Subject: Motors for our hire drones

Hello,

We rent multirotor drones to survey and film crews, and need a brushless electric motor to drive each propeller. Hirers pull on cables, land hard and bring machines back dusty or wet. We expect to take 1,500 motors a year.

Propellers are 18 to 24 inch. Each rotor carries up to 5 kg for a whole flight at up to 35 °C; the propeller then takes 1.35 N m at 4,400 rpm. In gusts we need 106 N of thrust for three seconds, which takes 2.9 N m at 6,300 rpm. The battery has twelve cells, 44.4 V nominal. Our 60 A controllers need no sensor and are set for 170 rpm per volt at the propeller.

The motor's body must stay within 80 mm diameter, 40 mm from arm to shaft tip, and 300 g with leads. Our arms take either four M4 screws on a 32 mm circle or four M3 on 25 mm, both sets at the same angles. Propellers bolt on with four M3 screws on a 12, 18 or 22 mm circle, the 18 mm set turned 45 degrees, and centre on a 4 mm pin standing 6 to 7 mm proud.

We need three leads, at least 50 mm long, with 3.5 mm bullet plugs, so that swapping two reverses the motor. A 30 N tug on a lead must not reach the winding. Our own workshop must be able to change bearings without touching the windings. Dust and a passing shower shouldn't end a hire.

We are aiming for a works cost of 90 euros. I understand you have the usual moulding, grinding, printing, machining, sheet metal and press shops, and regular suppliers for castings, forgings, heat treatment, coatings, magnets, wire and bearings.

Regards,
Fleet manager

## Design

**What the propeller asks**

Hover is 1.35 N m at 4,400 rpm, or 620 W at the shaft, for a whole flight. A gust is 2.9 N m at 6,300 rpm, or 1,900 W, for three seconds. Hover sets the cooling and the gust sets the magnetic circuit. The 106 N of thrust pulls the rotor away from the arm, so that is the direction in which the bearings must be strong.

**A wide, short gap**

A small fast motor with a gear would be light, but it adds teeth and oil to a machine that comes back full of dust. I drive the propeller directly.

Torque grows with the square of the air gap's diameter. With the magnets inside, an 80 mm housing with 2 mm walls and a core 9.5 mm deep leaves a gap of 57 mm. With the magnets outside, a 72 mm motor has its gap at 64.4 mm. The inner rotor would need a stack of 12 × (64.4/57)² = 15.3 mm, and its core would weigh about 130 g against 84 g. That breaks the 300 g limit. So the rotor is a bell round a fixed stator, and speed presses its magnets into their ring.

With 12 mm of stack the shear in the gap is 1.35/(2π × 0.0322² × 0.012) = 17 kPa in hover and 37 kPa in a gust. I accept both for an air-cooled motor.

I choose 28 poles and 24 teeth. Half as many poles would each carry twice the flux and need twice the steel behind them; the 1.6 mm flux ring already weighs 38 g. The price is frequency: 14 pole pairs at 4,400 rpm make 1,030 Hz. Eddy loss goes with thickness squared, so I order the electrical steel at 0.2 mm, which has a third of the eddy loss of 0.35 mm sheet. Fifty-nine sheets with bonding varnish press to 12 mm. That is 88,500 sheets a year; at half a minute each, a laser would need 740 hours, so a progressive die cuts them.

**Winding to 170 rpm per volt**

The speed constant fixes the flux linkage: 9.55/(170 × 14) = 4.0 mWb. A path has four coils of 21 turns in series. At a winding factor of 0.93 each turn must link 51 µWb, a mean of 0.59 T over a pole of 7.2 × 12 mm. I expect that from 2 mm magnets across a 0.4 mm gap, after leakage. The ring carries half a pole's flux: 25.5 µWb over 1.6 × 12 mm is 1.3 T.

Each coil is 0.55 mm wire, eleven turns out along the tooth and ten back, so both ends finish at the root. One unbroken wire winds four coils, the middle two the other way round. Two paths in parallel make a phase, and the phases are in delta. That leaves twelve wire ends, four to each lead.

I expect 79 milliohms between leads. Hover takes 20 A rms in a lead, so the copper makes 1.5 × 20² × 0.079 = 47 W cold. This has to leave through air, so the bell is spoked and the base is a wheel of ribs with vents between them.

A moulded insulator would need an injection mould, far dearer than a steel-rule die. The 90 euro aim decides for flat PPSU instead: two die-cut end plates and 24 creased film liners, with a thin film collar between the links and the base.

**Getting thrust to the arm**

The propeller bolts to the bell, which also holds the magnets, so drive torque never enters the shaft. Thrust goes from the bell into the shaft's 8 mm collar, down through the end screw to the end cap, into the lower bearing's inner ring and out to a shoulder in the base. The cap also seats on the shaft's end, so its screw does not load the balls.

The bearings are stock 696 size, shielded, 14 mm between centres. I estimate the gust at a fifth of one bearing's static rating. A wave washer under the hub preloads the pair with about 7 N in the direction of thrust, and a picked shim takes up the tolerances. The outer rings are a 0.01 mm press in aluminium. A 60 K rise opens the seat by about that much, so retaining compound holds them too.

Base and bell are 6061-T6, turned and milled from bar. Casting dies at, say, 30,000 euros over three years would add 7 euros a motor, and the seats would still need turning. The bearing seats and core seat are cut in one chucking, because the 0.4 mm gap depends on them. The bell has six spokes. At 2.9 N m each carries 14 N at its tip, under 25 MPa at the narrowest section, so torque does not set their size.

The steel ring presses 0.08 mm tight over a step on the bell. Aluminium grows more than steel, so heat tightens the joint. Twenty-eight tabs on the bell space the magnets, which are bonded to the ring.

**Leads that hirers pull**

A joint hanging on the 0.55 mm wires would pass every tug straight into the winding. Each soldered, sleeved joint is thicker than its lead and is cast into epoxy bonded to the base. A 30 N pull lands on a shoulder between 3.1 and 3.8 mm diameter: 30/3.8 mm² = 8 MPa. The leads leave between two mounting holes. The same resin beds the links between coils.

**Putting it together and taking it apart**

The sheets are baked on a keyed mandrel, insulated, wound, tested and impregnated. The bearings go into the base, then the core is bonded on with its key in a groove. Only then are the leads soldered and potted. The bell takes the ring, magnets and shaft, and is balanced with compound inside the ring's lip. A guide lowers the rotor on, because the magnets pull hard; the cap and one M3 screw close it.

For service, that screw frees the rotor. There is no spacer between the bearings, so a punch reaches either inner ring once the base is warm. The winding stays where it is.

**Against the brief**

- Diameter: met, 72 mm of the 80 allowed over the body; the leads curve out beyond it.
- Height: met, 35.4 mm of the 40 to the shaft tip.
- Mass: met. My budget is 255 g; the pieces add up to about 264 g, and leads and links bring that to about 270 g of the 300.
- Arm and propeller patterns, 4 mm pin: met, with M4 on 32 mm and M3 on 25 mm in line, and M3 on 12, 22 and, turned 45 degrees, 18 mm; the pin stands 6.4 mm, within the 6 to 7. The M3 and M4 arm threads touch at their roots, with 0.6 mm between cores, so only one set may be used. A propeller screw reaching more than 7 mm below the face can hit the upper bearing. The bell's face therefore has MAX 6 cut into it, 0.2 mm deep, and a screw that keeps to it stays 1 mm clear; M3 screws come in steps of up to 2 mm as far as 12 mm long, so one that goes 4 to 6 mm deep can be had; longer ones may need washers under the head.
- 170 rpm/V: to be tested with the present 21 turns; the gust calls for 210, if the fleet manager agrees.
- 5 kg hover at 35 °C: to be tested. The wire runs at 24 A/mm² and relies on the propeller's air. Whether that holds the winding at 90 °C, where the copper makes 47 × 1.28 = 60 W, has to be worked out first.
- 106 N for three seconds: missed as a promise over the whole flight. I estimate it needs a charged battery at 48 V and 25 degrees of advance. A longer stack would keep 170 rpm/V, but at about 14 g a millimetre the 30 g still free buy 2 mm and 18 turns, which need more than 48 × 18/21 = 41 V; a nearly empty battery gives 40 V. Before release the fleet manager must therefore be asked to reset the controllers to 210 rpm/V, for 17 turns of thicker wire on the present stack: 48 × 17/21 = 39 V, to be tested. About 400 W into 40 g of copper is 26 K/s, so from 90 °C it reaches about 168 °C, against 180 °C for the enamel; to be tested.
- 60 A controller: to be tested at 48 V, missed at 40 V. I estimate 52 A from the battery and 50 A rms in a lead during a gust at 48 V. From a nearly empty battery, at 40 V, the same power is 62 A, and 17 turns would put 50 × 21/17 = 62 A rms in a lead; both are over 60 A. The fleet manager must be asked for the controller's three-second rating, and for a larger controller if that is under 62 A; the gust at 40 V is to be tested too.
- Leads: met, 60 mm against 50, with bullet plugs, 57 mm of it outside the resin. They have no key, since swapping two is how the motor is reversed.
- 30 N tug: to be tested.
- Hard landings: to be tested; I have no figure for the load. The fleet manager must give a drop height, from which the bearings and the air gap can be checked.
- Bearing change: the layout allows it with the winding in place; whether gentle heat frees the retaining compound without harming the core's bond is to be tested.
- Dust and showers: to be tested. The frame is open and only the bearings' shields and the end cap keep dirt out, so I claim no rating. The shields stand 0.1 mm clear of the inner rings and let water by; rubber-sealed 696 bearings must replace them, and aren't in the model yet.
- 1,500 a year: to be tested. The die and bar work suit it; winding is the tight spot: eleven wires fill the lined tooth with nothing to spare.
- 90 euros: not costed; supplier prices and shop hours have to be added up before release.

The model still has 21 turns of 0.55 mm wire; the gauge and lay of the 17 turns have yet to be worked out.

design.py (build123d, millimetres) builds the pieces and their assembly, and ends with product, the parts list, where each made piece names the folder of its shop programs. Its other words: bodies: what moves as one, the first standing still; joins: how the copies of a body hold; joints: a tree, each at 0 in the pose drawn; flexible: thin and springy; cables: drawn only; order: each copy with the way it comes from, and how far; show: about six seconds of the product at work; stands: false if it is held, hung or bolted down; mounted: what a wall, door or bench holds; part_of: the larger machine; in_place: wound, tied or threaded where it sits; carries: the load of its use; yearly: how many are made in a year; spec: the ratings, loads, sizes and flows of such a product; drives: what moves each axis; tools: tool points with their payload; tolerances: datums, sizes and fits that matter, by piece.

FILE: design.py
"""M6C12 open-frame outrunner for multirotors: 24 slots, 28 poles, 170 rpm/V."""
from math import acos, asin, atan2, cos, degrees, hypot, radians, sin, sqrt, tan

from build123d import *


# Heights (_Z) run along the shaft from the mounting face.
MOTOR_D = 72
BODY_H = 29
AXIS_HEIGHT = 40.5
M3, M3_PITCH = 3, 0.5
M4, M4_PITCH = 4, 0.7
DRILL_POINT = 140
LEAD_IN = 0.3
EDGE = 0.2

# Stator core
TEETH = 24
TOOTH_ANGLE = 360 / TEETH
STATOR_D = 64
STATOR_BORE = 45
SHEET_T = 0.2
SHEETS = 59
STACK_H = 12  # pressed to this height: 98% steel, the rest bonding varnish
SHEET_PITCH = STACK_H / SHEETS
STACK_Z = 8
STACK_TOP_Z = STACK_Z + STACK_H
TOOTH_W = 3
SLOT_FLOOR_R = 24.2
SHOE_R = 30.9  # room for eleven turns side by side
SHOE_W = 6.7
SLOT_CORNER = 0.4
SHOE_CORNER = 0.15
KEY_R, KEY_AT = 1.2, 23.1  # round key that clocks the core on the base
KEY_PLAY = 0.1

# Insulation
PLATE_T = 0.5
PLATE_BORE = 45.6
PLATE_YOKE_R = 23.7
PLATE_D = 63.5
PLATE_SHOE_W = 6.4
PLATE_CORNER, PLATE_TIP_CORNER = 0.5, 0.2
LINER_T = 0.125
LINER_BEND, LINER_LIP = 0.25, 1.4
LINER_L = STACK_H + 2 * PLATE_T  # through both end insulators, so that no slot edge is bare
CLAD_TOOTH_W = TOOTH_W + 2 * LINER_T

# Coils: two layers, 11 turns out and 10 back
WIRE_D, ENAMEL_T = 0.55, 0.02
WIRE_PITCH = WIRE_D + 2 * ENAMEL_T
LAYER_TURNS = 11
FIRST_TURN_R = 24.6
WIRE_BEND = 0.85
COIL_Z = STACK_Z + STACK_H / 2
COIL_HALF_W = (CLAD_TOOTH_W + WIRE_D) / 2
COIL_HALF_H = STACK_H / 2 + PLATE_T + WIRE_BEND
COIL_END_Z = COIL_Z - COIL_HALF_H - WIRE_PITCH - WIRE_D / 2
START_Y, FINISH_Y = -COIL_HALF_W, COIL_HALF_W + WIRE_PITCH
PATH_TEETH = (0, 1, 6, 7)  # one unbroken wire winds these four, the middle two the other way round
PATH_STARTS = range(0, TEETH, len(PATH_TEETH))
REVERSED_TEETH = sorted((n + k) % TEETH for n in PATH_STARTS for k in PATH_TEETH[1:3])
FORWARD_TEETH = [k for k in range(TEETH) if k not in REVERSED_TEETH]

# Links behind the stator: each has a lane of its own, on the collar or outside the coils' tails
LINK_COLLAR_BORE, LINK_COLLAR_T = 47, 0.25
LINK_BEND, LANE_PITCH = 3 * WIRE_D, 0.65
LINK_DRIFT, PHASE_DRIFT = 8, 4.5  # the run in which a wire moves across to its lane
LONG_LINK_R, LONG_LINK_Z = LINK_COLLAR_BORE / 2 + LINK_COLLAR_T + WIRE_PITCH / 2, 4.1
SHORT_LINK_R, SHORT_LINK_Z = 25.4, 4.2  # the phase ends lie under these, a level to each phase
NEAR_END_RADII = 26.6, 26.8  # where the two ends beside a joint turn into it

# Leads, their joints and the potting that holds them to the base
SPLICE_TEETH = {"V": 20, "W": 21, "U": 22}
LEAD_D, LEAD_L = 2.5, 60  # 16 AWG silicone
LEAD_BEND, LEAD_SPLAY = 3 * LEAD_D, 5.2
SPLICE_R, SPLICE_Z = 27.7, 3.25
SPLICE_D, SPLICE_L = 3.2, 3.3  # thicker than the lead, so that a pull stops on a shoulder in the potting
SLEEVE_T, SLEEVE_NECK_L = 0.3, 0.6
SLEEVE_ANGLE = 45  # the sleeve runs on round the lead's bend, out of the potting
POTTING_R, POTTING_Z = 26.6, 1.3
ANCHOR_R, ANCHOR_END_R = 25.5, 34
ANCHOR_W, ANCHOR_H, ANCHOR_Z = 6, 6.2, 0.3
ANCHOR_CORNER = 1
PLUG_D, PLUG_L = 3.5, 7.5  # 3.5 mm bullet
CUP_D, CUP_L = 4.2, 5.5
PLUG_SLEEVE_L = 10

# Bearings, ISO 15 size 696
BEARING_BORE, BEARING_D, BEARING_W = 6, 15, 5
INNER_RING_D, OUTER_RING_BORE = 8.9, 12.6
SHIELD_BORE, SHIELD_SUNK = 9.1, 0.3
BALL_D, BALL_PCD, BALL_PLAY = 2.4, 10.5, 0.02
LOWER_BEARING_Z, UPPER_BEARING_Z = 3, 17
SHOULDER_Z = LOWER_BEARING_Z + BEARING_W
SHOULDER_BORE = 13.2
BEARING_SEAT_D = BEARING_D - 0.01  # M6, a light press
# The wave washer draws the rotor forward with 7 N, the way the thrust acts, and preloads the bearings back to back
WAVE_BORE, WAVE_D, WAVE_T, WAVES = 6.2, 8.6, 0.1, 3
WAVE_FREE_H, WAVE_FITTED_H = 0.45, 0.2
WAVE_Z = UPPER_BEARING_Z + BEARING_W
SHIM_D, SHIM_BORE = 8, 6.1
SHIM_T = 0.2  # picked from 0.05 to 0.4 in steps of 0.05, to give the wave washer its fitted height
SHIM_Z = WAVE_Z + WAVE_FITTED_H

# Base
FLANGE_D = 47
FLANGE_H = STACK_Z - PLATE_T
FLANGE_STEP_D, FLANGE_STEP_Z = LINK_COLLAR_BORE - 0.4, 3  # room for the link collar
SEAT_D = STATOR_BORE - 0.1  # glue line
RIB_TOP_Z = 17
RIB_FOOT_Z = 8
TUBE_D = 19
TUBE_NECK_D = 17.4
TUBE_TOP_Z = UPPER_BEARING_Z + BEARING_W
RIBS = 24
RIB_ANGLE = 360 / RIBS
RIB_W, MAIN_RIB_W = 1, 2
VENT_R = 21.5
VENT_CORNER = 1.5
RIB_RING_R, RIB_RING_W = 12.1, 1  # the ring on which the thin ribs end
CUTTER_CORNER = 1.3  # vent corners beside the main ribs
POCKET_R = 20.2
NECK_CORNER = 1.7
ARMS = 4
ARM_W = 6
ARM_H = 7.5
MOUNT_M4_PCD, MOUNT_M3_PCD = 32, 25
MOUNT_THREAD_L, MOUNT_DRILL_L = 7, 8.5

# Magnets and flux ring
POLES = 28
POLE_ANGLE = 360 / POLES
AIR_GAP = 0.4
MAGNET_W, MAGNET_T = 5.2, 2
MAGNET_R = STATOR_D / 2 + AIR_GAP
MAGNET_EDGE = 0.15
GLUE_LINE = 0.03
RING_BORE_R = MAGNET_R + MAGNET_T
RING_Z = STACK_Z - 1
STEP_D, STEP_H = 70.4, 1.5
STEP_PRESS = 0.08
STEP_FLOOR_Z = STACK_TOP_Z - 0.1  # so that the seam closes first
SEAM_Z = STACK_TOP_Z + STEP_H

# Bell
FACE_D = 30
RIM_TOP_Z = BODY_H - 3
RIM_CHAMFER = 0.4
SPOKES = 6
SPOKE_ROOT_W, SPOKE_TIP_W = 5.1, 3.9
HUB_R = 14
WINDOW_CORNER = 2.6
WINDOW_CHAMFER = 0.1
SPOKE_FOOT_Z = 24
BOSS_D = 8
BOSS_Z = SHIM_Z + SHIM_T
TAB_R = 32.6
TAB_Z, TAB_TOP_Z = 17.5, 22
TAB_PLAY = 0.05
NOTCH_W = MAGNET_W + 0.1
NOTCH_CORNER = 0.8  # the cutter's corner
PROP_CIRCLES = [(12, 0), (18, 45), (22, 0)]  # diameter and first angle of four M3 each
MARK_W, MARK_DEPTH = 0.3, 0.2
MARK_R, MARK_ANGLE = 11, 45  # outside a screw of the 18 mm circle
DEPTH_MARK = [  # the cutter's strokes for MAX 6, the deepest that a propeller screw may reach
    [(-3.7, 0), (-3.7, 1.6), (-3.1, 0.6), (-2.5, 1.6), (-2.5, 0)],
    [(-1.7, 0), (-1.1, 1.6), (-0.5, 0)], [(-1.35, 0.5), (-0.85, 0.5)],
    [(0.3, 0), (1.5, 1.6)], [(0.3, 1.6), (1.5, 0)],
    [(3.7, 1.6), (2.9, 1.6), (2.9, 0), (3.7, 0), (3.7, 0.8), (3, 0.8)],
]

# Shaft and retainer
STUB_D = 4  # centres the propeller
STUB_L = 6.4
STUB_CHAMFER = 0.4
COLLAR_D = 8
COLLAR_H = 1
COLLAR_PLAY = 0.1
COLLAR_Z = BODY_H - COLLAR_H
HUB_BORE = 6
HUB_SEAT_D = HUB_BORE + 0.03  # press fit, h6 in an H7 bore
JOURNAL_D = BEARING_BORE - 0.01  # g6, so that the upper inner ring follows the wave washer
SHAFT_Z = LOWER_BEARING_Z  # the cap seats on the shaft's end, so that the screw's pull never passes through the balls
SHAFT_THREAD_L, SHAFT_DRILL_L = 6.5, 8.5
CAP_D, CAP_H = 10, 2.5
CAP_LAND_D, CAP_LAND_H = 8, 0.4
CAP_Z = LOWER_BEARING_Z - CAP_H
CAP_HOLE = 3.4
SCREW_L, SCREW_HEAD_D, SCREW_HEAD_H = 8, 6.72, 1.86  # ISO 10642 M3
SCREW_KEY, SCREW_KEY_L = 2, 1.3
PUTTY_W, PUTTY_T, PUTTY_ANGLE = 4.5, 1.2, 7 * POLE_ANGLE

ON_FLOOR = (Align.CENTER, Align.CENTER, Align.MIN)
FROM_AXIS = (Align.MIN, Align.CENTER)


def polar(r, angle):
    return r * cos(radians(angle)), r * sin(radians(angle))


def turned(point, angle):
    """A point of the plane, turned about the axis."""
    return polar(hypot(*point), degrees(atan2(point[1], point[0])) + angle)


def point_length(d):
    return d / 2 / tan(radians(DRILL_POINT / 2))


def tapped_hole(d, pitch, thread, drilled):
    """Half section of a blind tapped hole that rises from z = 0."""
    core = (d - pitch) / 2
    return [(0, 0), (d / 2, 0), (d / 2, thread), (core, thread), (core, drilled), (0, drilled + point_length(2 * core))]


def turned_body(section):
    """A solid of revolution from its half section, given as (radius, height)."""
    with BuildPart() as body:
        with BuildSketch(Plane.XZ):
            Polygon(*section, align=None)
        revolve(axis=Axis.Z)
    return body.part


def at_radius(shapes, r):
    return [v for v in shapes if abs(hypot(v.X, v.Y) - r) < 1e-3]


# ---------------------------------------------------------------- base
def vent_sketch(beside_main_rib=False):
    """The vent between the rib on +x and the next one."""
    first = (MAIN_RIB_W if beside_main_rib else RIB_W) / 2
    half = radians(RIB_ANGLE / 2)
    if beside_main_rib:
        nose_r = CUTTER_CORNER
        nose = ((nose_r + RIB_W / 2 + (first + nose_r) * cos(2 * half)) / sin(2 * half), first + nose_r)
    else:
        reach = (RIB_RING_R + RIB_RING_W - RIB_W / 2) / (1 - sin(half))
        nose_r, nose = reach * sin(half) - RIB_W / 2, polar(reach, RIB_ANGLE / 2)
    on_next_rib = (nose[0] - nose_r * sin(2 * half), nose[1] + nose_r * cos(2 * half))
    first_end = (sqrt(VENT_R**2 - first**2), first)
    next_end = polar(VENT_R, RIB_ANGLE - degrees(asin(RIB_W / 2 / VENT_R)))
    with BuildSketch() as vent:
        with BuildLine():
            Line((nose[0], first), first_end)
            RadiusArc(first_end, next_end, -VENT_R)
            Line(next_end, on_next_rib)
            RadiusArc(on_next_rib, (nose[0], first), -nose_r)
        make_face()
        fillet(vent.vertices().sort_by_distance((*next_end, 0))[0], VENT_CORNER)
        fillet(vent.vertices().sort_by_distance((*first_end, 0))[0], CUTTER_CORNER if beside_main_rib else VENT_CORNER)
    return vent.sketch


def tube_window_sketch():
    """The curved window between bearing tube and rib ring, from one main rib to the next."""
    width = RIB_RING_R - TUBE_D / 2
    middle = RIB_RING_R - width / 2
    start = degrees(asin((MAIN_RIB_W + width) / 2 / middle))
    with BuildSketch() as window:
        SlotArc(Edge.make_circle(middle, start_angle=start, end_angle=360 / ARMS - start), width)
    return window.sketch


def pocket_sketch():
    """The pocket in the underside between two mounting arms; the vents' ends scallop its wall."""
    boss, reach, lobe_r = MOUNT_M4_PCD / 2, ARM_W / 2 + NECK_CORNER, VENT_R - NECK_CORNER
    lobe_x = (lobe_r**2 + boss**2 - reach**2) / (2 * boss)
    lobe = (lobe_x, sqrt(lobe_r**2 - lobe_x**2))
    with BuildSketch() as pocket:
        Circle(POCKET_R)
        Rectangle(POCKET_R, POCKET_R, align=Align.MIN, mode=Mode.INTERSECT)
        with PolarLocations(0, RIBS // ARMS - 2, RIB_ANGLE, 360 / ARMS - 2 * RIB_ANGLE):
            add(vent_sketch())
        Circle(TUBE_D / 2, mode=Mode.SUBTRACT)
        with PolarLocations(0, ARMS):
            Rectangle(boss, ARM_W, align=FROM_AXIS, mode=Mode.SUBTRACT)
            Polygon((boss, 0), (lobe[0], -lobe[1]), (VENT_R, -lobe[1]), (VENT_R, lobe[1]), lobe, align=None, mode=Mode.SUBTRACT)
        with PolarLocations(boss, ARMS):
            Circle(ARM_W / 2, mode=Mode.SUBTRACT)
        with Locations(lobe, lobe[::-1]):
            Circle(NECK_CORNER)
        fillet(at_radius(pocket.vertices(), TUBE_D / 2), NECK_CORNER)
    return pocket.sketch


def make_base():
    seat, bore, neck, step = BEARING_SEAT_D / 2, SHOULDER_BORE / 2, TUBE_NECK_D / 2, FLANGE_STEP_D / 2
    with BuildPart() as base:
        with BuildSketch(Plane.XZ):
            Polygon(
                (seat + LEAD_IN, 0), (FLANGE_D / 2 - LEAD_IN, 0), (FLANGE_D / 2, LEAD_IN), (FLANGE_D / 2, FLANGE_STEP_Z),
                (step, FLANGE_STEP_Z), (step, FLANGE_H - 2 * LEAD_IN), (step - EDGE, FLANGE_H),
                (SEAT_D / 2, FLANGE_H), (SEAT_D / 2, RIB_TOP_Z - LEAD_IN), (SEAT_D / 2 - LEAD_IN, RIB_TOP_Z),
                (neck, RIB_TOP_Z), (neck, TUBE_TOP_Z - EDGE), (neck - EDGE, TUBE_TOP_Z),
                (seat + LEAD_IN, TUBE_TOP_Z), (seat, TUBE_TOP_Z - LEAD_IN), (seat, UPPER_BEARING_Z),
                (bore, UPPER_BEARING_Z), (bore, SHOULDER_Z), (seat, SHOULDER_Z), (seat, LEAD_IN), align=None)
        revolve(axis=Axis.Z)
        # Vents between the ribs, down to the mounting arms
        with BuildSketch(Plane.XY.offset(ARM_H)):
            with PolarLocations(0, ARMS):
                add(vent_sketch(beside_main_rib=True))
            mirror(about=Plane.XZ)
            with PolarLocations(0, ARMS):
                add(tube_window_sketch())
                with PolarLocations(0, RIBS // ARMS - 2, RIB_ANGLE, 360 / ARMS - 2 * RIB_ANGLE):
                    add(vent_sketch())
        extrude(amount=RIB_TOP_Z - ARM_H, mode=Mode.SUBTRACT)
        # Pockets between the arms
        with BuildSketch():
            with PolarLocations(0, ARMS):
                add(pocket_sketch())
        extrude(amount=RIB_FOOT_Z, mode=Mode.SUBTRACT)
        # Groove for the core's key
        with Locations((KEY_AT, 0, FLANGE_H)):
            Cylinder(KEY_R + KEY_PLAY, RIB_TOP_Z - FLANGE_H, align=ON_FLOOR, mode=Mode.SUBTRACT)
        # Neighbouring threads meet along one line at their roots, with 0.6 mm of metal between the cores
        for pcd, d, pitch in ((MOUNT_M4_PCD, M4, M4_PITCH), (MOUNT_M3_PCD, M3, M3_PITCH)):
            hole = turned_body(tapped_hole(d, pitch, MOUNT_THREAD_L, MOUNT_DRILL_L))
            with PolarLocations(pcd / 2, ARMS):
                add(hole, mode=Mode.SUBTRACT)
    return base.part


# ---------------------------------------------------------------- core, insulation, coils
def slot_corners(inset=0.0):
    """Root and shoe corner of a slot that lies along +x, on its +y side, inset from the steel."""
    half, flank = TOOTH_ANGLE / 2, TOOTH_W / 2 + inset
    root_x = (SLOT_FLOOR_R + inset - flank * sin(radians(half))) / cos(radians(half))
    return turned((root_x, -flank), half), turned((SHOE_R - inset, -flank), half)


def slot_outline():
    """One winding slot along +x, open through the tooth tips: (corner, radius)."""
    shoe = [turned((x, -SHOE_W / 2), TOOTH_ANGLE / 2) for x in (SHOE_R, STATOR_D / 2 + SLOT_CORNER)]
    side = list(zip([*slot_corners(), *shoe], (SLOT_CORNER, SLOT_CORNER, SHOE_CORNER, SHOE_CORNER)))
    return [((x, -y), radius) for (x, y), radius in side] + side[::-1]


def slot_sketch():
    with BuildSketch() as slot:
        Polygon(*[corner for corner, _ in slot_outline()], align=None)
        for corner, radius in slot_outline():
            fillet(slot.vertices().sort_by_distance((*corner, 0))[0], radius)
    return slot.sketch


def bore_sketch():
    with BuildSketch() as bore:
        Circle(STATOR_BORE / 2)
        with Locations((KEY_AT, 0)):
            Circle(KEY_R, mode=Mode.SUBTRACT)
    return bore.sketch


def make_lamination():
    with BuildPart() as sheet:
        with BuildSketch():
            Circle(STATOR_D / 2)
            add(bore_sketch(), mode=Mode.SUBTRACT)
            with PolarLocations(0, TEETH, TOOTH_ANGLE / 2):
                add(slot_sketch(), mode=Mode.SUBTRACT)
        extrude(amount=SHEET_T)
    return sheet.part


def plate_tooth_sketch():
    """The end insulator's tooth on +x, with its shoe."""
    with BuildSketch() as tooth:
        Rectangle(SHOE_R, TOOTH_W, align=FROM_AXIS)
        with Locations((SHOE_R, 0)):
            Rectangle(STATOR_D / 2 - SHOE_R, PLATE_SHOE_W, align=FROM_AXIS)
        Circle(PLATE_D / 2, mode=Mode.INTERSECT)
        fillet(tooth.vertices().filter_by(lambda v: abs(v.Y) > TOOTH_W), PLATE_TIP_CORNER)
        fillet(at_radius(tooth.vertices(), hypot(SHOE_R, TOOTH_W / 2)), LINER_BEND + LINER_T)
        Circle(PLATE_BORE / 2, mode=Mode.SUBTRACT)
    return tooth.sketch


def make_end_insulator():
    with BuildPart() as plate:
        with BuildSketch() as outline:
            Circle(PLATE_YOKE_R)
            with PolarLocations(0, TEETH):
                add(plate_tooth_sketch())
            fillet(at_radius(outline.vertices(), PLATE_YOKE_R), PLATE_CORNER)
            Circle(PLATE_BORE / 2, mode=Mode.SUBTRACT)
        extrude(amount=PLATE_T)
    return plate.part


def liner_side(inset):
    """Root corner, shoe corner and lip end of the liner's +y side."""
    return [*slot_corners(inset), turned((SHOE_R - inset, -TOOTH_W / 2 - LINER_LIP), TOOTH_ANGLE / 2)]


def make_slot_liner():
    steel, wire = ([(x, -y) for x, y in side[::-1]] + side for side in (liner_side(0), liner_side(LINER_T)))
    with BuildPart() as liner:
        with BuildSketch():
            with BuildLine():
                FilletPolyline(*steel, radius=LINER_BEND + LINER_T)
                FilletPolyline(*wire, radius=LINER_BEND)
                Line(steel[0], wire[0])
                Line(steel[-1], wire[-1])
            make_face()
        extrude(amount=LINER_L)
    return liner.part


def make_link_collar():
    with BuildPart() as collar:
        Cylinder(LINK_COLLAR_BORE / 2 + LINK_COLLAR_T, FLANGE_H - FLANGE_STEP_Z, align=ON_FLOOR)
        Hole(LINK_COLLAR_BORE / 2)
    return collar.part


def coil_corners():
    """The wire's way round a tooth on +x, from start tail to finish tail: (corner, bend radius)."""
    w, h, r = COIL_HALF_W, COIL_HALF_H, WIRE_BEND
    w2, h2, r2 = w + WIRE_PITCH, h + WIRE_PITCH, r + WIRE_PITCH
    end = COIL_END_Z - COIL_Z
    rows = [FIRST_TURN_R + k * WIRE_PITCH for k in range(LAYER_TURNS)]
    # The first layer steps on behind the tooth, the second in the slot
    way = [((rows[0], -w, end), 0)]
    for x, after in zip(rows, rows[1:]):
        way += [((x, -w, h), r), ((x, w, h), r), ((x, w, -h), r), ((after, -w, -h), r)]
    way += [((rows[-1], -w, h), r), ((rows[-1], w, h), r), ((rows[-1], w, -h2), r), ((rows[-1], -w2, -h2), r2)]
    for x in rows[-2:0:-1]:
        way += [((x, -w2, h2), r2), ((x, w2, h2), r2), ((x, w2, -h2), r2), ((x, -w2, -h2), r2)]
    way += [((rows[0], -w2, h2), r2), ((rows[0], w2, h2), r2), ((rows[0], w2, end), 0)]
    return [(Vector(p), radius) for p, radius in way]


def rounded_way(corners):
    """Straights and bends through (corner, radius): each as its two ends, a bend with its middle between."""
    parts, here = [], corners[0][0]
    for (before, _), (corner, radius), (after, _) in zip(corners, corners[1:], corners[2:]):
        come, go = (corner - before).normalized(), (after - corner).normalized()
        half = acos(come.dot(go)) / 2
        start, end = corner - come * radius * tan(half), corner + go * radius * tan(half)
        middle = corner + (go - come).normalized() * radius * (1 / cos(half) - 1)
        parts += [(here, start), (start, middle, end)]
        here = end
    return parts + [(here, corners[-1][0])]


def make_coil():
    way = rounded_way(coil_corners())
    with BuildPart() as coil:
        with BuildLine() as wire:
            for points in way:
                Line(*points) if len(points) == 2 else ThreePointArc(*points)
        with BuildSketch(Plane(way[0][0], z_dir=(0, 0, 1))):
            Circle(WIRE_D / 2)
        sweep(path=wire.wire())
    return coil.part


def make_reversed_coil():
    with BuildPart() as coil:
        mirror(make_coil(), about=Plane.XZ)
    return coil.part


# ---------------------------------------------------------------- rotor
def cone_z(r):
    """Height of the bell's top at radius r."""
    return BODY_H - (BODY_H - RIM_TOP_Z) * max(r - FACE_D / 2, 0) / ((MOTOR_D - FACE_D) / 2)


def window_sketch():
    """The window between the spoke on +x and the next one."""
    pitch = 360 / SPOKES
    root, tip = degrees(asin(SPOKE_ROOT_W / 2 / HUB_R)), degrees(asin(SPOKE_TIP_W / 2 / RING_BORE_R))
    with BuildSketch() as window:
        with BuildLine():
            Line(polar(HUB_R, root), polar(RING_BORE_R, tip))
            CenterArc((0, 0), RING_BORE_R, tip, pitch - 2 * tip)
            Line(polar(RING_BORE_R, pitch - tip), polar(HUB_R, pitch - root))
            CenterArc((0, 0), HUB_R, root, pitch - 2 * root)
        make_face()
        fillet(window.vertices(), WINDOW_CORNER)
    return window.sketch


def notch_sketch():
    """The gap between two tabs above a magnet, on +x."""
    with BuildSketch() as notch:
        with Locations((TAB_R - MAGNET_T, 0)):
            Rectangle(3 * MAGNET_T, NOTCH_W, align=FROM_AXIS)
        Circle(RING_BORE_R, mode=Mode.INTERSECT)
        fillet(at_radius(notch.vertices(), RING_BORE_R), NOTCH_CORNER)
    return notch.sketch


def depth_mark_sketch():
    """The depth mark on the propeller face, read with the axis below it."""
    with BuildSketch() as mark:
        for stroke in DEPTH_MARK:
            points = [Vector(turned((x, MARK_R + y), MARK_ANGLE - 90)) for x, y in stroke]
            for start, end in zip(points, points[1:]):
                way = end - start
                with Locations(start + way * 0.5):
                    SlotCenterToCenter(way.length, MARK_W, degrees(atan2(way.Y, way.X)))
    return mark.sketch


def make_bell():
    rim, step, tab = MOTOR_D / 2, (STEP_D + STEP_PRESS) / 2, RING_BORE_R - TAB_PLAY
    bore, recess = HUB_BORE / 2, (COLLAR_D + COLLAR_PLAY) / 2
    with BuildPart() as bell:
        with BuildSketch(Plane.XZ):
            Polygon(
                (bore, BOSS_Z), (BOSS_D / 2, BOSS_Z), (BOSS_D / 2, SPOKE_FOOT_Z), (TAB_R, SPOKE_FOOT_Z),
                (TAB_R, TAB_Z), (tab - LEAD_IN, TAB_Z), (tab, TAB_Z + LEAD_IN), (tab, STACK_TOP_Z),
                (step - LEAD_IN, STACK_TOP_Z), (step, STACK_TOP_Z + LEAD_IN), (step, SEAM_Z), (rim, SEAM_Z),
                (rim, RIM_TOP_Z - RIM_CHAMFER), (rim - RIM_CHAMFER, cone_z(rim - RIM_CHAMFER)), (FACE_D / 2, BODY_H),
                (recess, BODY_H), (recess, COLLAR_Z), (bore + LEAD_IN, COLLAR_Z), (bore, COLLAR_Z - LEAD_IN), align=None)
        revolve(axis=Axis.Z)
        # Windows between the spokes, down to the tabs
        with BuildSketch(Plane.XY.offset(TAB_TOP_Z)):
            with PolarLocations(0, SPOKES):
                add(window_sketch())
        extrude(amount=BODY_H - TAB_TOP_Z, mode=Mode.SUBTRACT)
        top = bell.edges(Select.LAST).filter_by(lambda edge: edge.bounding_box().min.Z > RIM_TOP_Z)
        rims = top.filter_by(lambda edge: not at_radius([edge @ 0.5], FACE_D / 2))
        chamfer(rims.sort_by(lambda edge: atan2((edge @ 0.5).Y, (edge @ 0.5).X)), WINDOW_CHAMFER)
        # Tabs that space the magnets
        with BuildSketch(Plane.XY.offset(TAB_Z)):
            with PolarLocations(TAB_R - MAGNET_T, POLES):
                Rectangle(2 * MAGNET_T, NOTCH_W, align=FROM_AXIS)
        extrude(amount=STACK_TOP_Z - TAB_Z, mode=Mode.SUBTRACT)
        with BuildSketch(Plane.XY.offset(STACK_TOP_Z)):
            with PolarLocations(0, POLES):
                add(notch_sketch())
        extrude(amount=TAB_TOP_Z - STACK_TOP_Z, mode=Mode.SUBTRACT)
        # Propeller face: 4 x M3 on each of 12, 18 and 22 mm
        for pcd, first in PROP_CIRCLES:
            with Locations((0, 0, BODY_H)), PolarLocations(pcd / 2, 4, first):
                Hole(M3 / 2)
        with BuildSketch(Plane.XY.offset(BODY_H - MARK_DEPTH)):
            add(depth_mark_sketch())
        extrude(amount=MARK_DEPTH, mode=Mode.SUBTRACT)
    return bell.part


def make_flux_ring():
    rim, step = MOTOR_D / 2, STEP_D / 2
    with BuildPart() as ring:
        with BuildSketch(Plane.XZ):
            Polygon(
                (RING_BORE_R + LEAD_IN, RING_Z), (rim - LEAD_IN, RING_Z), (rim, RING_Z + LEAD_IN),
                (rim, SEAM_Z - EDGE), (rim - EDGE, SEAM_Z), (step + EDGE, SEAM_Z), (step, SEAM_Z - EDGE),
                (step, STEP_FLOOR_Z), (RING_BORE_R, STEP_FLOOR_Z), (RING_BORE_R, RING_Z + LEAD_IN), align=None)
        revolve(axis=Axis.Z)
    return ring.part


def make_magnet():
    with BuildPart() as magnet:
        with BuildSketch():
            Circle(RING_BORE_R - GLUE_LINE)
            Circle(MAGNET_R, mode=Mode.SUBTRACT)
            Rectangle(MOTOR_D, MAGNET_W, align=FROM_AXIS, mode=Mode.INTERSECT)
        extrude(amount=STACK_H)
        chamfer(magnet.edges(), MAGNET_EDGE)
    return magnet.part


def make_shaft():
    journal, seat, stub, tip = JOURNAL_D / 2, HUB_SEAT_D / 2, STUB_D / 2, BODY_H + STUB_L
    hole = turned_body(tapped_hole(M3, M3_PITCH, SHAFT_THREAD_L, SHAFT_DRILL_L))
    with BuildPart() as shaft:
        with BuildSketch(Plane.XZ):
            Polygon(
                (0, SHAFT_Z), (journal - LEAD_IN, SHAFT_Z), (journal, SHAFT_Z + LEAD_IN), (journal, BOSS_Z),
                (seat, BOSS_Z), (seat, COLLAR_Z), (COLLAR_D / 2, COLLAR_Z), (COLLAR_D / 2, BODY_H - EDGE / 2),
                (COLLAR_D / 2 - EDGE / 2, BODY_H), (stub, BODY_H), (stub, tip - STUB_CHAMFER), (stub - STUB_CHAMFER, tip),
                (0, tip), align=None)
        revolve(axis=Axis.Z)
        with Locations((0, 0, SHAFT_Z)):
            add(hole, mode=Mode.SUBTRACT)
    return shaft.part


def make_end_cap():
    with BuildPart() as cap:
        Cylinder(CAP_D / 2, CAP_H - CAP_LAND_H, align=ON_FLOOR)
        chamfer(cap.edges().sort_by(Axis.Z)[0], LEAD_IN)
        Cylinder(CAP_LAND_D / 2, CAP_H, align=ON_FLOOR)
        with Locations(Plane.XY.reverse()):
            CounterSinkHole(CAP_HOLE / 2, SCREW_HEAD_D / 2, counter_sink_angle=90)
    return cap.part


# ---------------------------------------------------------------- bought parts
def make_inner_ring():
    with BuildPart() as ring:
        Cylinder(INNER_RING_D / 2, BEARING_W, align=ON_FLOOR)
        Hole(BEARING_BORE / 2)
        with Locations((0, 0, BEARING_W / 2)):
            Torus(BALL_PCD / 2, BALL_D / 2 + BALL_PLAY, mode=Mode.SUBTRACT)
    return ring.part


def make_outer_ring():
    with BuildPart() as ring:
        Cylinder(BEARING_D / 2, BEARING_W, align=ON_FLOOR)
        chamfer(ring.edges().filter_by(GeomType.CIRCLE), EDGE)
        Hole(SHIELD_BORE / 2)
        with Locations((0, 0, 0), (0, 0, BEARING_W)):
            Cylinder(OUTER_RING_BORE / 2, 2 * SHIELD_SUNK, mode=Mode.SUBTRACT)
        with Locations((0, 0, BEARING_W / 2)):
            Torus(BALL_PCD / 2, BALL_D / 2)
    return ring.part


def make_shim():
    with BuildPart() as shim:
        Cylinder(SHIM_D / 2, SHIM_T, align=ON_FLOOR)
        Hole(SHIM_BORE / 2)
    return shim.part


def make_wave_washer():
    """At its free height."""
    rise = (WAVE_FREE_H - WAVE_T) / 2
    with BuildPart() as washer:
        with BuildLine() as rims:
            for d in (WAVE_BORE, WAVE_D):
                Spline(*[(*polar(d / 2, a), rise * (1 - cos(radians(WAVES * a)))) for a in range(0, 360, 10)], periodic=True)
        add(Solid.extrude(Face.make_surface_from_curves(*rims.edges()), (0, 0, WAVE_T)))
    return washer.part


def make_end_screw():
    with BuildPart() as screw:
        with BuildSketch(Plane.XZ):
            Polygon((0, 0), (SCREW_HEAD_D / 2, 0), (M3 / 2, -SCREW_HEAD_H), (M3 / 2, LEAD_IN - SCREW_L),
                    (M3 / 2 - LEAD_IN, -SCREW_L), (0, -SCREW_L), align=None)
        revolve(axis=Axis.Z)
        with BuildSketch():
            RegularPolygon(SCREW_KEY / 2, 6, major_radius=False)
        extrude(amount=-SCREW_KEY_L, mode=Mode.SUBTRACT)
    return screw.part


def make_splice():
    with BuildPart() as splice:
        Cylinder(SPLICE_D / 2, SPLICE_L, align=ON_FLOOR)
    return splice.part


def sleeved_splice(wall):
    """A joint and the start of its lead's bend, with a wall round both."""
    joint, lead, neck = SPLICE_D / 2 + wall, LEAD_D / 2 + wall, SPLICE_L + SLEEVE_NECK_L
    with BuildPart() as body:
        add(turned_body([(0, 0), (joint, 0), (joint, SPLICE_L), (lead, neck), (0, neck)]))
        revolve(body.faces().sort_by(Axis.Z)[-1], Axis((LEAD_BEND, 0, neck), (0, 1, 0)), SLEEVE_ANGLE)
    return body.part


def make_splice_sleeve():
    outside, inside = sleeved_splice(SLEEVE_T), sleeved_splice(0)
    with BuildPart() as sleeve:
        add(outside)
        add(inside, mode=Mode.SUBTRACT)
    return sleeve.part


def make_potting():
    """A ring of resin round the base's flange that beds all links, with an anchor for each lead under a coil."""
    collar, flange = LINK_COLLAR_BORE / 2 + LINK_COLLAR_T, FLANGE_D / 2
    sleeve = Location((SPLICE_R, 0, SPLICE_Z), (0, 90, 0)) * sleeved_splice(SLEEVE_T)
    with BuildPart() as anchor:
        with BuildSketch(Plane.YZ.offset(ANCHOR_R)):
            with Locations((0, ANCHOR_Z + ANCHOR_H / 2)):
                RectangleRounded(ANCHOR_W, ANCHOR_H, ANCHOR_CORNER)
        extrude(amount=ANCHOR_END_R - ANCHOR_R)
        with BuildSketch(Plane.YZ.offset(ANCHOR_R)):
            with Locations((0, COIL_Z)):
                RectangleRounded(2 * FINISH_Y + WIRE_D, 2 * (COIL_Z - COIL_END_Z), WIRE_BEND + WIRE_PITCH + WIRE_D / 2)
        extrude(amount=SHOE_R - ANCHOR_R, mode=Mode.SUBTRACT)
        add(sleeve, mode=Mode.SUBTRACT)
    with BuildPart() as potting:
        with BuildSketch(Plane.XZ):
            Polygon((flange, POTTING_Z), (POTTING_R - LEAD_IN, POTTING_Z), (POTTING_R, POTTING_Z + LEAD_IN), (POTTING_R, COIL_END_Z),
                    (collar, COIL_END_Z), (collar, FLANGE_STEP_Z), (flange, FLANGE_STEP_Z), align=None)
        revolve(axis=Axis.Z)
        with Locations(*[Rot(0, 0, tooth * TOOTH_ANGLE) for tooth in SPLICE_TEETH.values()]):
            add(anchor.part)
    return potting.part


def make_plug():
    with BuildPart() as plug:
        Cylinder(PLUG_D / 2, CUP_L + PLUG_L, align=ON_FLOOR)
        fillet(plug.edges().sort_by(Axis.Z)[-1], PLUG_D / 4)
        Cylinder(CUP_D / 2, CUP_L, align=ON_FLOOR)
        with Locations((0, 0, CUP_L + PLUG_L)), PolarLocations(0, 2, 0, 180):
            Box(PLUG_D + 1, LEAD_IN, 1.5 * PLUG_L, mode=Mode.SUBTRACT)
    return plug.part


def make_plug_sleeve():
    cup, lead, tail = CUP_D / 2, LEAD_D / 2, CUP_L - PLUG_SLEEVE_L
    inside = [(cup, CUP_L), (cup, 0), (lead, -CUP_D / 2), (lead, tail)]
    with BuildPart() as sleeve:
        with BuildSketch(Plane.XZ):
            Polygon(*inside, *[(r + SLEEVE_T, z) for r, z in inside[::-1]], align=None)
        revolve(axis=Axis.Z)
    return sleeve.part


def make_balancing_putty():
    with BuildPart() as putty:
        with BuildSketch():
            Circle(RING_BORE_R)
            with Locations((RING_BORE_R, 0)):
                Ellipse(PUTTY_T, PUTTY_W / 2, mode=Mode.INTERSECT)
        extrude(amount=STACK_Z - RING_Z - LEAD_IN)
    return putty.part


# ---------------------------------------------------------------- placing and wiring
MOTOR = Pos(0, 0, AXIS_HEIGHT) * Rot(90, 0, 0)
FRONT, BACK = [0, -1, 0], [0, 1, 0]


def place(z=0, angle=0):
    return MOTOR * Pos(0, 0, z) * Rot(0, 0, angle)


def spot(r, angle, z):
    x, y = polar(r, angle)
    return [x, -z, AXIS_HEIGHT + y]


def heading(angle, outward, round_, up):
    x, y = turned((outward, round_), angle)
    return [x, -up, y]


def radial(tooth, r, z, dip):
    """A place behind a tooth whose z points outward, and backward by dip."""
    return place(z, tooth * TOOTH_ANGLE) * Pos(r, 0, 0) * Rot(0, 90 + dip, 0)


def lead_way():
    """(radius, height, dip) along a lead: out of its splice, round a bend, and back behind the rim."""
    dip, start = 90 - LEAD_SPLAY, Vector(SPLICE_R + SPLICE_L, SPLICE_Z)
    centre = start + Vector(SLEEVE_NECK_L, -LEAD_BEND)
    way = [(start, 0), *[(centre + Vector(polar(LEAD_BEND, 90 - a)), a) for a in (0, SLEEVE_ANGLE, dip)]]
    way.append((way[-1][0] + Vector(polar(LEAD_L - SLEEVE_NECK_L - LEAD_BEND * radians(dip), -dip)), dip))
    return [(point.X, point.Y, a) for point, a in way]


def lead(tooth):
    angle = tooth * TOOTH_ANGLE
    return {"d": LEAD_D, "finish": "black rubber", "through": [
        ["stator", spot(r, angle, z), heading(angle, cos(radians(dip)), 0, -sin(radians(dip)))] for r, z, dip in lead_way()]}


def tail(tooth, y):
    """A coil's wire end as (radius, way round the stator, height)."""
    y = -y if tooth % TEETH in REVERSED_TEETH else y
    return hypot(FIRST_TURN_R, y), FIRST_TURN_R * (radians(tooth * TOOTH_ANGLE) + atan2(y, FIRST_TURN_R)), COIL_END_Z


def link(*corners):
    """Winding wire laid round the base through corners of (radius, way round the stator, height)."""
    corners = [Vector(c) for c in corners]
    ways = [(b - a).normalized() for a, b in zip(corners, corners[1:])]
    setbacks = [0, *(LINK_BEND * tan(radians(a.get_angle(b) / 2)) for a, b in zip(ways, ways[1:])), 0]
    through = []
    for k, way in enumerate(ways):
        start, end = corners[k] + way * setbacks[k], corners[k + 1] - way * setbacks[k + 1]
        steps = int((end - start).length / 15) + 1
        for i in range(steps + 1):
            r, along, z = start + (end - start) * (i / steps)
            angle = degrees(along / FIRST_TURN_R)
            through.append(["stator", spot(r, angle, z), heading(angle, *way)])
    return {"d": WIRE_D, "finish": "copper", "through": through}


def onto_lane(end, r, z, drift):
    """Corners from a coil's tail straight back to its lane's level, and across to the lane."""
    return [end, (end[0], end[1], z), (r, end[1] + drift, z)]


def short_link(a, b):
    return link(a, (SHORT_LINK_R, a[1], SHORT_LINK_Z), (SHORT_LINK_R, b[1], SHORT_LINK_Z), b)


def long_link(a, b, lane):
    z = LONG_LINK_Z - lane * LANE_PITCH
    return link(*onto_lane(a, LONG_LINK_R, z, LINK_DRIFT), *onto_lane(b, LONG_LINK_R, z, -LINK_DRIFT)[::-1])


def phase_end(end, phase, lane, way):
    r, z = SHORT_LINK_R + lane * LANE_PITCH, SHORT_LINK_Z - (1 + list(SPLICE_TEETH).index(phase)) * LANE_PITCH
    along = FIRST_TURN_R * radians(SPLICE_TEETH[phase] * TOOTH_ANGLE) - way * (lane + 0.5) * WIRE_D
    if abs(end[1] - along) < PHASE_DRIFT:
        return link(end, (end[0], end[1], z), (NEAR_END_RADII[lane], along, z), (SPLICE_R, along, z))
    return link(*onto_lane(end, r, z, way * PHASE_DRIFT), (r, along, z), (SPLICE_R, along, z))


def winding_wires():
    """Six paths of four coils; each link runs from the finish of one coil to the start of the next."""
    wires = []
    for path, n in enumerate(PATH_STARTS):
        first, across, last = [(tail(n + a, FINISH_Y), tail(n + b, START_Y)) for a, b in zip(PATH_TEETH, PATH_TEETH[1:])]
        wires += [short_link(*first), long_link(*across, path % 2), short_link(*last)]
    # Corners of the two deltas: one path ends at tooth n - 1 and another starts at n
    for n, phase in ((12, "U"), (16, "W"), (20, "V"), (24, "U"), (28, "W"), (32, "V")):
        way = 1 if n <= SPLICE_TEETH[phase] else -1
        wires += [phase_end(end, phase, lane, way) for lane, end in enumerate([tail(n, START_Y), tail(n - 1, FINISH_Y)][::way])]
    return wires

if __name__ == "__main__":
    lamination, insulator, liner = make_lamination(), make_end_insulator(), make_slot_liner()
    coil, reversed_coil = make_coil(), make_reversed_coil()
    magnet, inner_ring, outer_ring = make_magnet(), make_inner_ring(), make_outer_ring()
    splice, splice_sleeve, plug, plug_sleeve = make_splice(), make_splice_sleeve(), make_plug(), make_plug_sleeve()
    splices = [radial(tooth, SPLICE_R, SPLICE_Z, 0) for tooth in SPLICE_TEETH.values()]
    plugs = [radial(tooth, *lead_way()[-1]) for tooth in SPLICE_TEETH.values()]
    assembly = Compound(children=[
        place() * make_base(),  # Base-1
        *[place(STACK_Z + (k + 0.5) * SHEET_PITCH - SHEET_T / 2) * lamination for k in range(SHEETS)],  # Lamination
        *[place(z) * insulator for z in (FLANGE_H, STACK_TOP_Z)],  # End insulator
        *[place(FLANGE_H, (k + 0.5) * TOOTH_ANGLE) * liner for k in range(TEETH)],  # Slot liner
        place(FLANGE_STEP_Z) * make_link_collar(),  # Link collar-1
        *[place(COIL_Z, k * TOOTH_ANGLE) * coil for k in FORWARD_TEETH],  # Coil
        *[place(COIL_Z, k * TOOTH_ANGLE) * reversed_coil for k in REVERSED_TEETH],  # Reversed coil
        *[at * splice for at in splices],  # Phase terminal
        *[at * splice_sleeve for at in splices],  # Terminal sleeve
        place() * make_potting(),  # Potting-1
        *[at * plug for at in plugs],  # Bullet plug
        *[at * plug_sleeve for at in plugs],  # Plug sleeve
        *[place(z) * outer_ring for z in (LOWER_BEARING_Z, UPPER_BEARING_Z)],  # Bearing outer ring
        *[place(z) * inner_ring for z in (LOWER_BEARING_Z, UPPER_BEARING_Z)],  # Bearing inner ring
        place(WAVE_Z - (WAVE_FREE_H - WAVE_FITTED_H) / 2) * make_wave_washer(),  # Wave washer-1
        place(SHIM_Z) * make_shim(),  # Shim-1
        place() * make_bell(),  # Bell-1
        place() * make_flux_ring(),  # Flux ring-1
        *[place(STACK_Z, k * POLE_ANGLE) * magnet for k in range(0, POLES, 2)],  # North magnet
        *[place(STACK_Z, k * POLE_ANGLE) * magnet for k in range(1, POLES, 2)],  # South magnet
        place(RING_Z + LEAD_IN, PUTTY_ANGLE) * make_balancing_putty(),  # Balancing putty-1
        place() * make_shaft(),  # Shaft-1
        place(CAP_Z) * make_end_cap(),  # End cap-1
        place(CAP_Z) * Rot(180, 0, 0) * make_end_screw(),  # End screw-1
    ])


def copies(name, count):
    return [f"{name}-{k + 1}" for k in range(count)]


def put(names, way, travel):
    return {"put": [names] if isinstance(names, str) else names, "from": way, "travel": travel}


LAMINATIONS, LINERS = copies("Lamination", SHEETS), copies("Slot liner", TEETH)
COILS = dict(zip(FORWARD_TEETH + REVERSED_TEETH, copies("Coil", TEETH // 2) + copies("Reversed coil", TEETH // 2)))
MAGNETS = copies("North magnet", POLES // 2) + copies("South magnet", POLES // 2)
SEATED_SHEETS = int((RIB_TOP_Z - LEAD_IN - STACK_Z) / SHEET_PITCH)
PHASES = list(enumerate(SPLICE_TEETH.values(), 1))
ANODISED = "#121213 anodised"
WINDING_WIRE = {"material": "copper", "finish": "#cc6a45 copper", "flexible": True}
MAGNET = {"material": "sintered neodymium", "finish": "#8b8c8e nickel", "grams": 0.92}

product = {
    "name": "M6C12 brushless outrunner motor, 170 rpm/V",
    "yearly": 1500,
    "part_of": "multirotor drone",
    "stands": False,
    "mounted": ["Base-1"],
    "pieces": {
        "Base": {"folder": "base", "material": "aluminium 6061-T6", "finish": ANODISED},
        "Lamination": {"folder": "lamination", "material": "electrical steel M270-35A", "finish": "steel"},
        "End insulator": {"folder": "end_insulator", "material": "PPSU", "finish": "#2c6429 plastic"},
        "Slot liner": {"folder": "slot_liner", "material": "PPSU", "finish": "#8d8b8c plastic"},
        "Link collar": {"folder": "link_collar", "material": "PPSU", "finish": "#8d8b8c plastic"},
        # Annealed winding wire, enamelled for 180 C: soft while it is wound on its tooth, rigid once the resin has set
        "Coil": {"folder": "coil", **WINDING_WIRE},
        "Reversed coil": {"folder": "reversed_coil", **WINDING_WIRE},
        "Phase terminal": {"bought": "solder Sn96.5 Ag3 Cu0.5, as a lap joint", "material": "copper", "finish": "tin"},
        "Terminal sleeve": {"bought": "heat-shrink tube 4.8 mm, thin wall, 175 C", "material": "rubber FKM", "finish": "black rubber"},
        "Plug sleeve": {"bought": "heat-shrink tube 4.8 mm, thin wall, 125 C", "material": "rubber", "finish": "black rubber"},
        "Potting": {"bought": "epoxy potting resin, 180 C", "material": "epoxy resin", "finish": "black plastic", "grams": 3},
        "Bullet plug": {"bought": "bullet connector plug 3.5 mm, gold plated, 60 A", "material": "brass C360", "finish": "gold", "grams": 0.8},
        "Bearing outer ring": {"bought": "BEARING 696", "finish": "steel"},
        "Bearing inner ring": {"bought": "BEARING 696", "finish": "steel"},
        "Wave washer": {"bought": f"wave washer {WAVE_BORE} x {WAVE_D} x {WAVE_T}, three waves, {WAVE_FREE_H} high", "material": "stainless spring steel 301",
                        "finish": "stainless steel", "flexible": True},
        "Shim": {"bought": "shim washer 6 x 8 x 0.2, brass", "material": "brass C260", "finish": "brass"},
        "Bell": {"folder": "bell", "material": "aluminium 6061-T6", "finish": ANODISED},
        "Flux ring": {"folder": "flux_ring", "material": "mild steel S235", "finish": "#121213 paint"},
        "North magnet": {"bought": "arc magnet N42SH 12 x 5.2 x 2, nickel plated, north inside", **MAGNET},
        "South magnet": {"bought": "arc magnet N42SH 12 x 5.2 x 2, nickel plated, south inside", **MAGNET},
        "Balancing putty": {"bought": "balancing putty, filled epoxy resin", "material": "epoxy resin", "finish": "#3a62a8 plastic", "grams": 0.01},
        "Shaft": {"folder": "shaft", "material": "stainless steel 420", "finish": "stainless steel"},
        "End cap": {"folder": "end_cap", "material": "stainless steel 303", "finish": "stainless steel"},
        "End screw": {"bought": f"ISO10642 M3x{SCREW_L}", "finish": "stainless steel"},
    },
    "bodies": {
        "stator": ["Base-1"],
        "rotor": ["Bell-1", "Flux ring-1", *MAGNETS, "Balancing putty-1", "Shaft-1", "Shim-1", "Wave washer-1",
                  *copies("Bearing inner ring", 2), "End cap-1", "End screw-1"],
    },
    "joins": [
        *[[a, b, "glue"] for a, b in zip(LAMINATIONS, LAMINATIONS[1:])],
        *[[sheet, "Base-1", "glue"] for sheet in LAMINATIONS[:SEATED_SHEETS]],
        ["End insulator-1", LAMINATIONS[0], "glue"],
        ["End insulator-2", LAMINATIONS[-1], "glue"],
        ["End insulator-1", "Base-1", "glue"],
        ["Link collar-1", "End insulator-1", "glue"],
        # The impregnating resin bonds each coil to the liners on both sides of its tooth
        *[[COILS[k], LINERS[k - side], "glue"] for k in range(TEETH) for side in (0, 1)],
        # Strain relief: the potting closes round the base and shuts each sleeved joint in behind a shoulder.
        # A pull of 30 N on a lead puts 8 MPa on that shoulder, or 7 MPa on the anchor's root, and nothing on the winding
        *[["Potting-1", name, "glue"] for name in ("Base-1", "Link collar-1", *[COILS[tooth] for _, tooth in PHASES])],
        *[[f"Terminal sleeve-{k}", f"Phase terminal-{k}", "crimp"] for k, _ in PHASES],
        *[[f"Plug sleeve-{k}", f"Bullet plug-{k}", "crimp"] for k, _ in PHASES],
        # A light press, and retaining compound for when the base is hot
        *[[ring, "Base-1", how] for ring in copies("Bearing outer ring", 2) for how in ("press", "glue")],
        ["Flux ring-1", "Bell-1", "press"],
        ["Flux ring-1", "Bell-1", "glue"],
        ["Shaft-1", "Bell-1", "press"],
        ["Shaft-1", "Bell-1", "glue"],  # retaining compound, for when the hub is hot
        ["End screw-1", "Shaft-1", "glue"],  # 0.7 N m and medium threadlocker, as the rotor turns either way
        *[[magnet_, "Flux ring-1", "glue"] for magnet_ in MAGNETS],
        ["Balancing putty-1", "Flux ring-1", "glue"],
    ],
    "joints": [{"name": "rotor", "type": "hinge", "on": "stator", "moves": "rotor", "at": spot(0, 0, COIL_Z), "axis": FRONT}],
    # Direct drive, 170 rpm/V, 79 milliohms between leads. 1.35 N m takes 20 A rms in a lead, and 32 V at 4,400 rpm.
    # 2.9 N m at 6,300 rpm takes 50 A rms, a charged battery (48 V) and 25 degrees of advance; it may last 3.4 s from a winding at 90 C, by when the enamel is near its 180 C.
    "drives": [{"joint": "rotor", "by": ["Coil-1", "North magnet-1"], "rated": 1.35, "peak": 2.9, "speed": 6300 * 6, "brake": False}],
    "tools": [{"on": "Bell-1", "at": spot(0, 0, BODY_H), "payload_kg": 5}],
    "carries": [{"on": ["Bell-1"], "newtons": 106, "way": FRONT}],
    # Supply: one rail, a 12-cell battery (44.4 V; 16 A sustained, 52 A peak), through a 60 A sensorless controller on the
    # aircraft's arm, which also arms, limits and stops the motor. There is no brake, encoder, sensor, fan or board in the motor.
    # Its phases V, W and U reach Bullet plug-1, -2 and -3, and by three 16 AWG leads Phase terminal-1, -2 and -3.
    # Winding AabBCcaABbcC twice round from Coil-1 on tooth 1, in delta, two paths in parallel; the middle two of a path are reversed coils:
    #   U - teeth 1, 2, 7, 8 - V        U - teeth 13, 14, 19, 20 - V
    #   V - teeth 9, 10, 15, 16 - W     V - teeth 21, 22, 3, 4 - W
    #   W - teeth 17, 18, 23, 24 - U    W - teeth 5, 6, 11, 12 - U
    "cables": [*[lead(tooth) for _, tooth in PHASES], *winding_wires()],
    "order": [
        # On a mandrel with a key and slot bars, pressed to height and baked: the varnish bonds all sheets at once
        {"group": "stack", "steps": [{"put": LAMINATIONS[:1]}, *[put(sheet, FRONT, 5) for sheet in LAMINATIONS[1:]]]},
        # Wound and impregnated on an arbor that fills the link collar
        {"group": "core", "steps": [
            {"put": ["@stack"]},
            put("End insulator-1", BACK, 5),
            put("End insulator-2", FRONT, 5),
            put(LINERS, FRONT, 15),
            put("Link collar-1", BACK, 8),
            {"put": list(COILS.values()), "in_place": "wound"},
        ]},
        {"group": "rotor", "steps": [
            {"put": ["Bell-1"]},
            put("Flux ring-1", BACK, 20),
            put(MAGNETS, BACK, 20),
            put("Shaft-1", FRONT, 30),
            {"put": ["Balancing putty-1"], "in_place": "poured"},
            put("Shim-1", BACK, 25),
            put("Wave washer-1", BACK, 25),
        ]},
        {"put": ["Base-1"]},
        put(["Bearing outer ring-1", "Bearing inner ring-1"], BACK, 12),
        put(["Bearing outer ring-2", "Bearing inner ring-2"], FRONT, 10),
        put("@core", FRONT, 25),
        # The leads are soldered on once the core is fast on the base, and are potted in the same nest:
        # no joint hangs on the winding's ends while the stator is carried
        put(copies("Phase terminal", 3), BACK, 10),
        {"put": copies("Terminal sleeve", 3), "in_place": "threaded"},
        {"put": ["Potting-1"], "in_place": "poured"},
        put(copies("Bullet plug", 3), BACK, 15),
        {"put": copies("Plug sleeve", 3), "in_place": "threaded"},
        put("@rotor", FRONT, 30),
        put("End cap-1", BACK, 8),
        put("End screw-1", BACK, 12),
    ],
    "show": [
        {"move": {"rotor": 90}, "seconds": 1.5},
        {"move": {"rotor": 450}, "seconds": 1.5, "steady": True},
        {"move": {"rotor": 1440}, "seconds": 3, "steady": True},
    ],
    "tolerances": {
        "Shaft": {"features": [{"at": [HUB_SEAT_D / 2, 0, (BOSS_Z + COLLAR_Z) / 2], "size": "h6"}]},
        "Bell": {"features": [{"at": [HUB_BORE / 2, 0, (BOSS_Z + COLLAR_Z) / 2], "size": "H7"}]},
    },
    "spec": {
        "grams": 255,
        "volts": 44.4,
        "mates": [["Base-1", f"PCD {MOUNT_M4_PCD}"], ["Base-1", f"PCD {MOUNT_M3_PCD}"], *[["Bell-1", f"PCD {pcd}"] for pcd, _ in PROP_CIRCLES]],
        "loads": [{"on": "Bell-1", "newtons": 106, "way": FRONT, "at": spot(0, 0, BODY_H)}, {"joint": "rotor", "newton_metres": 2.9}],
    },
}
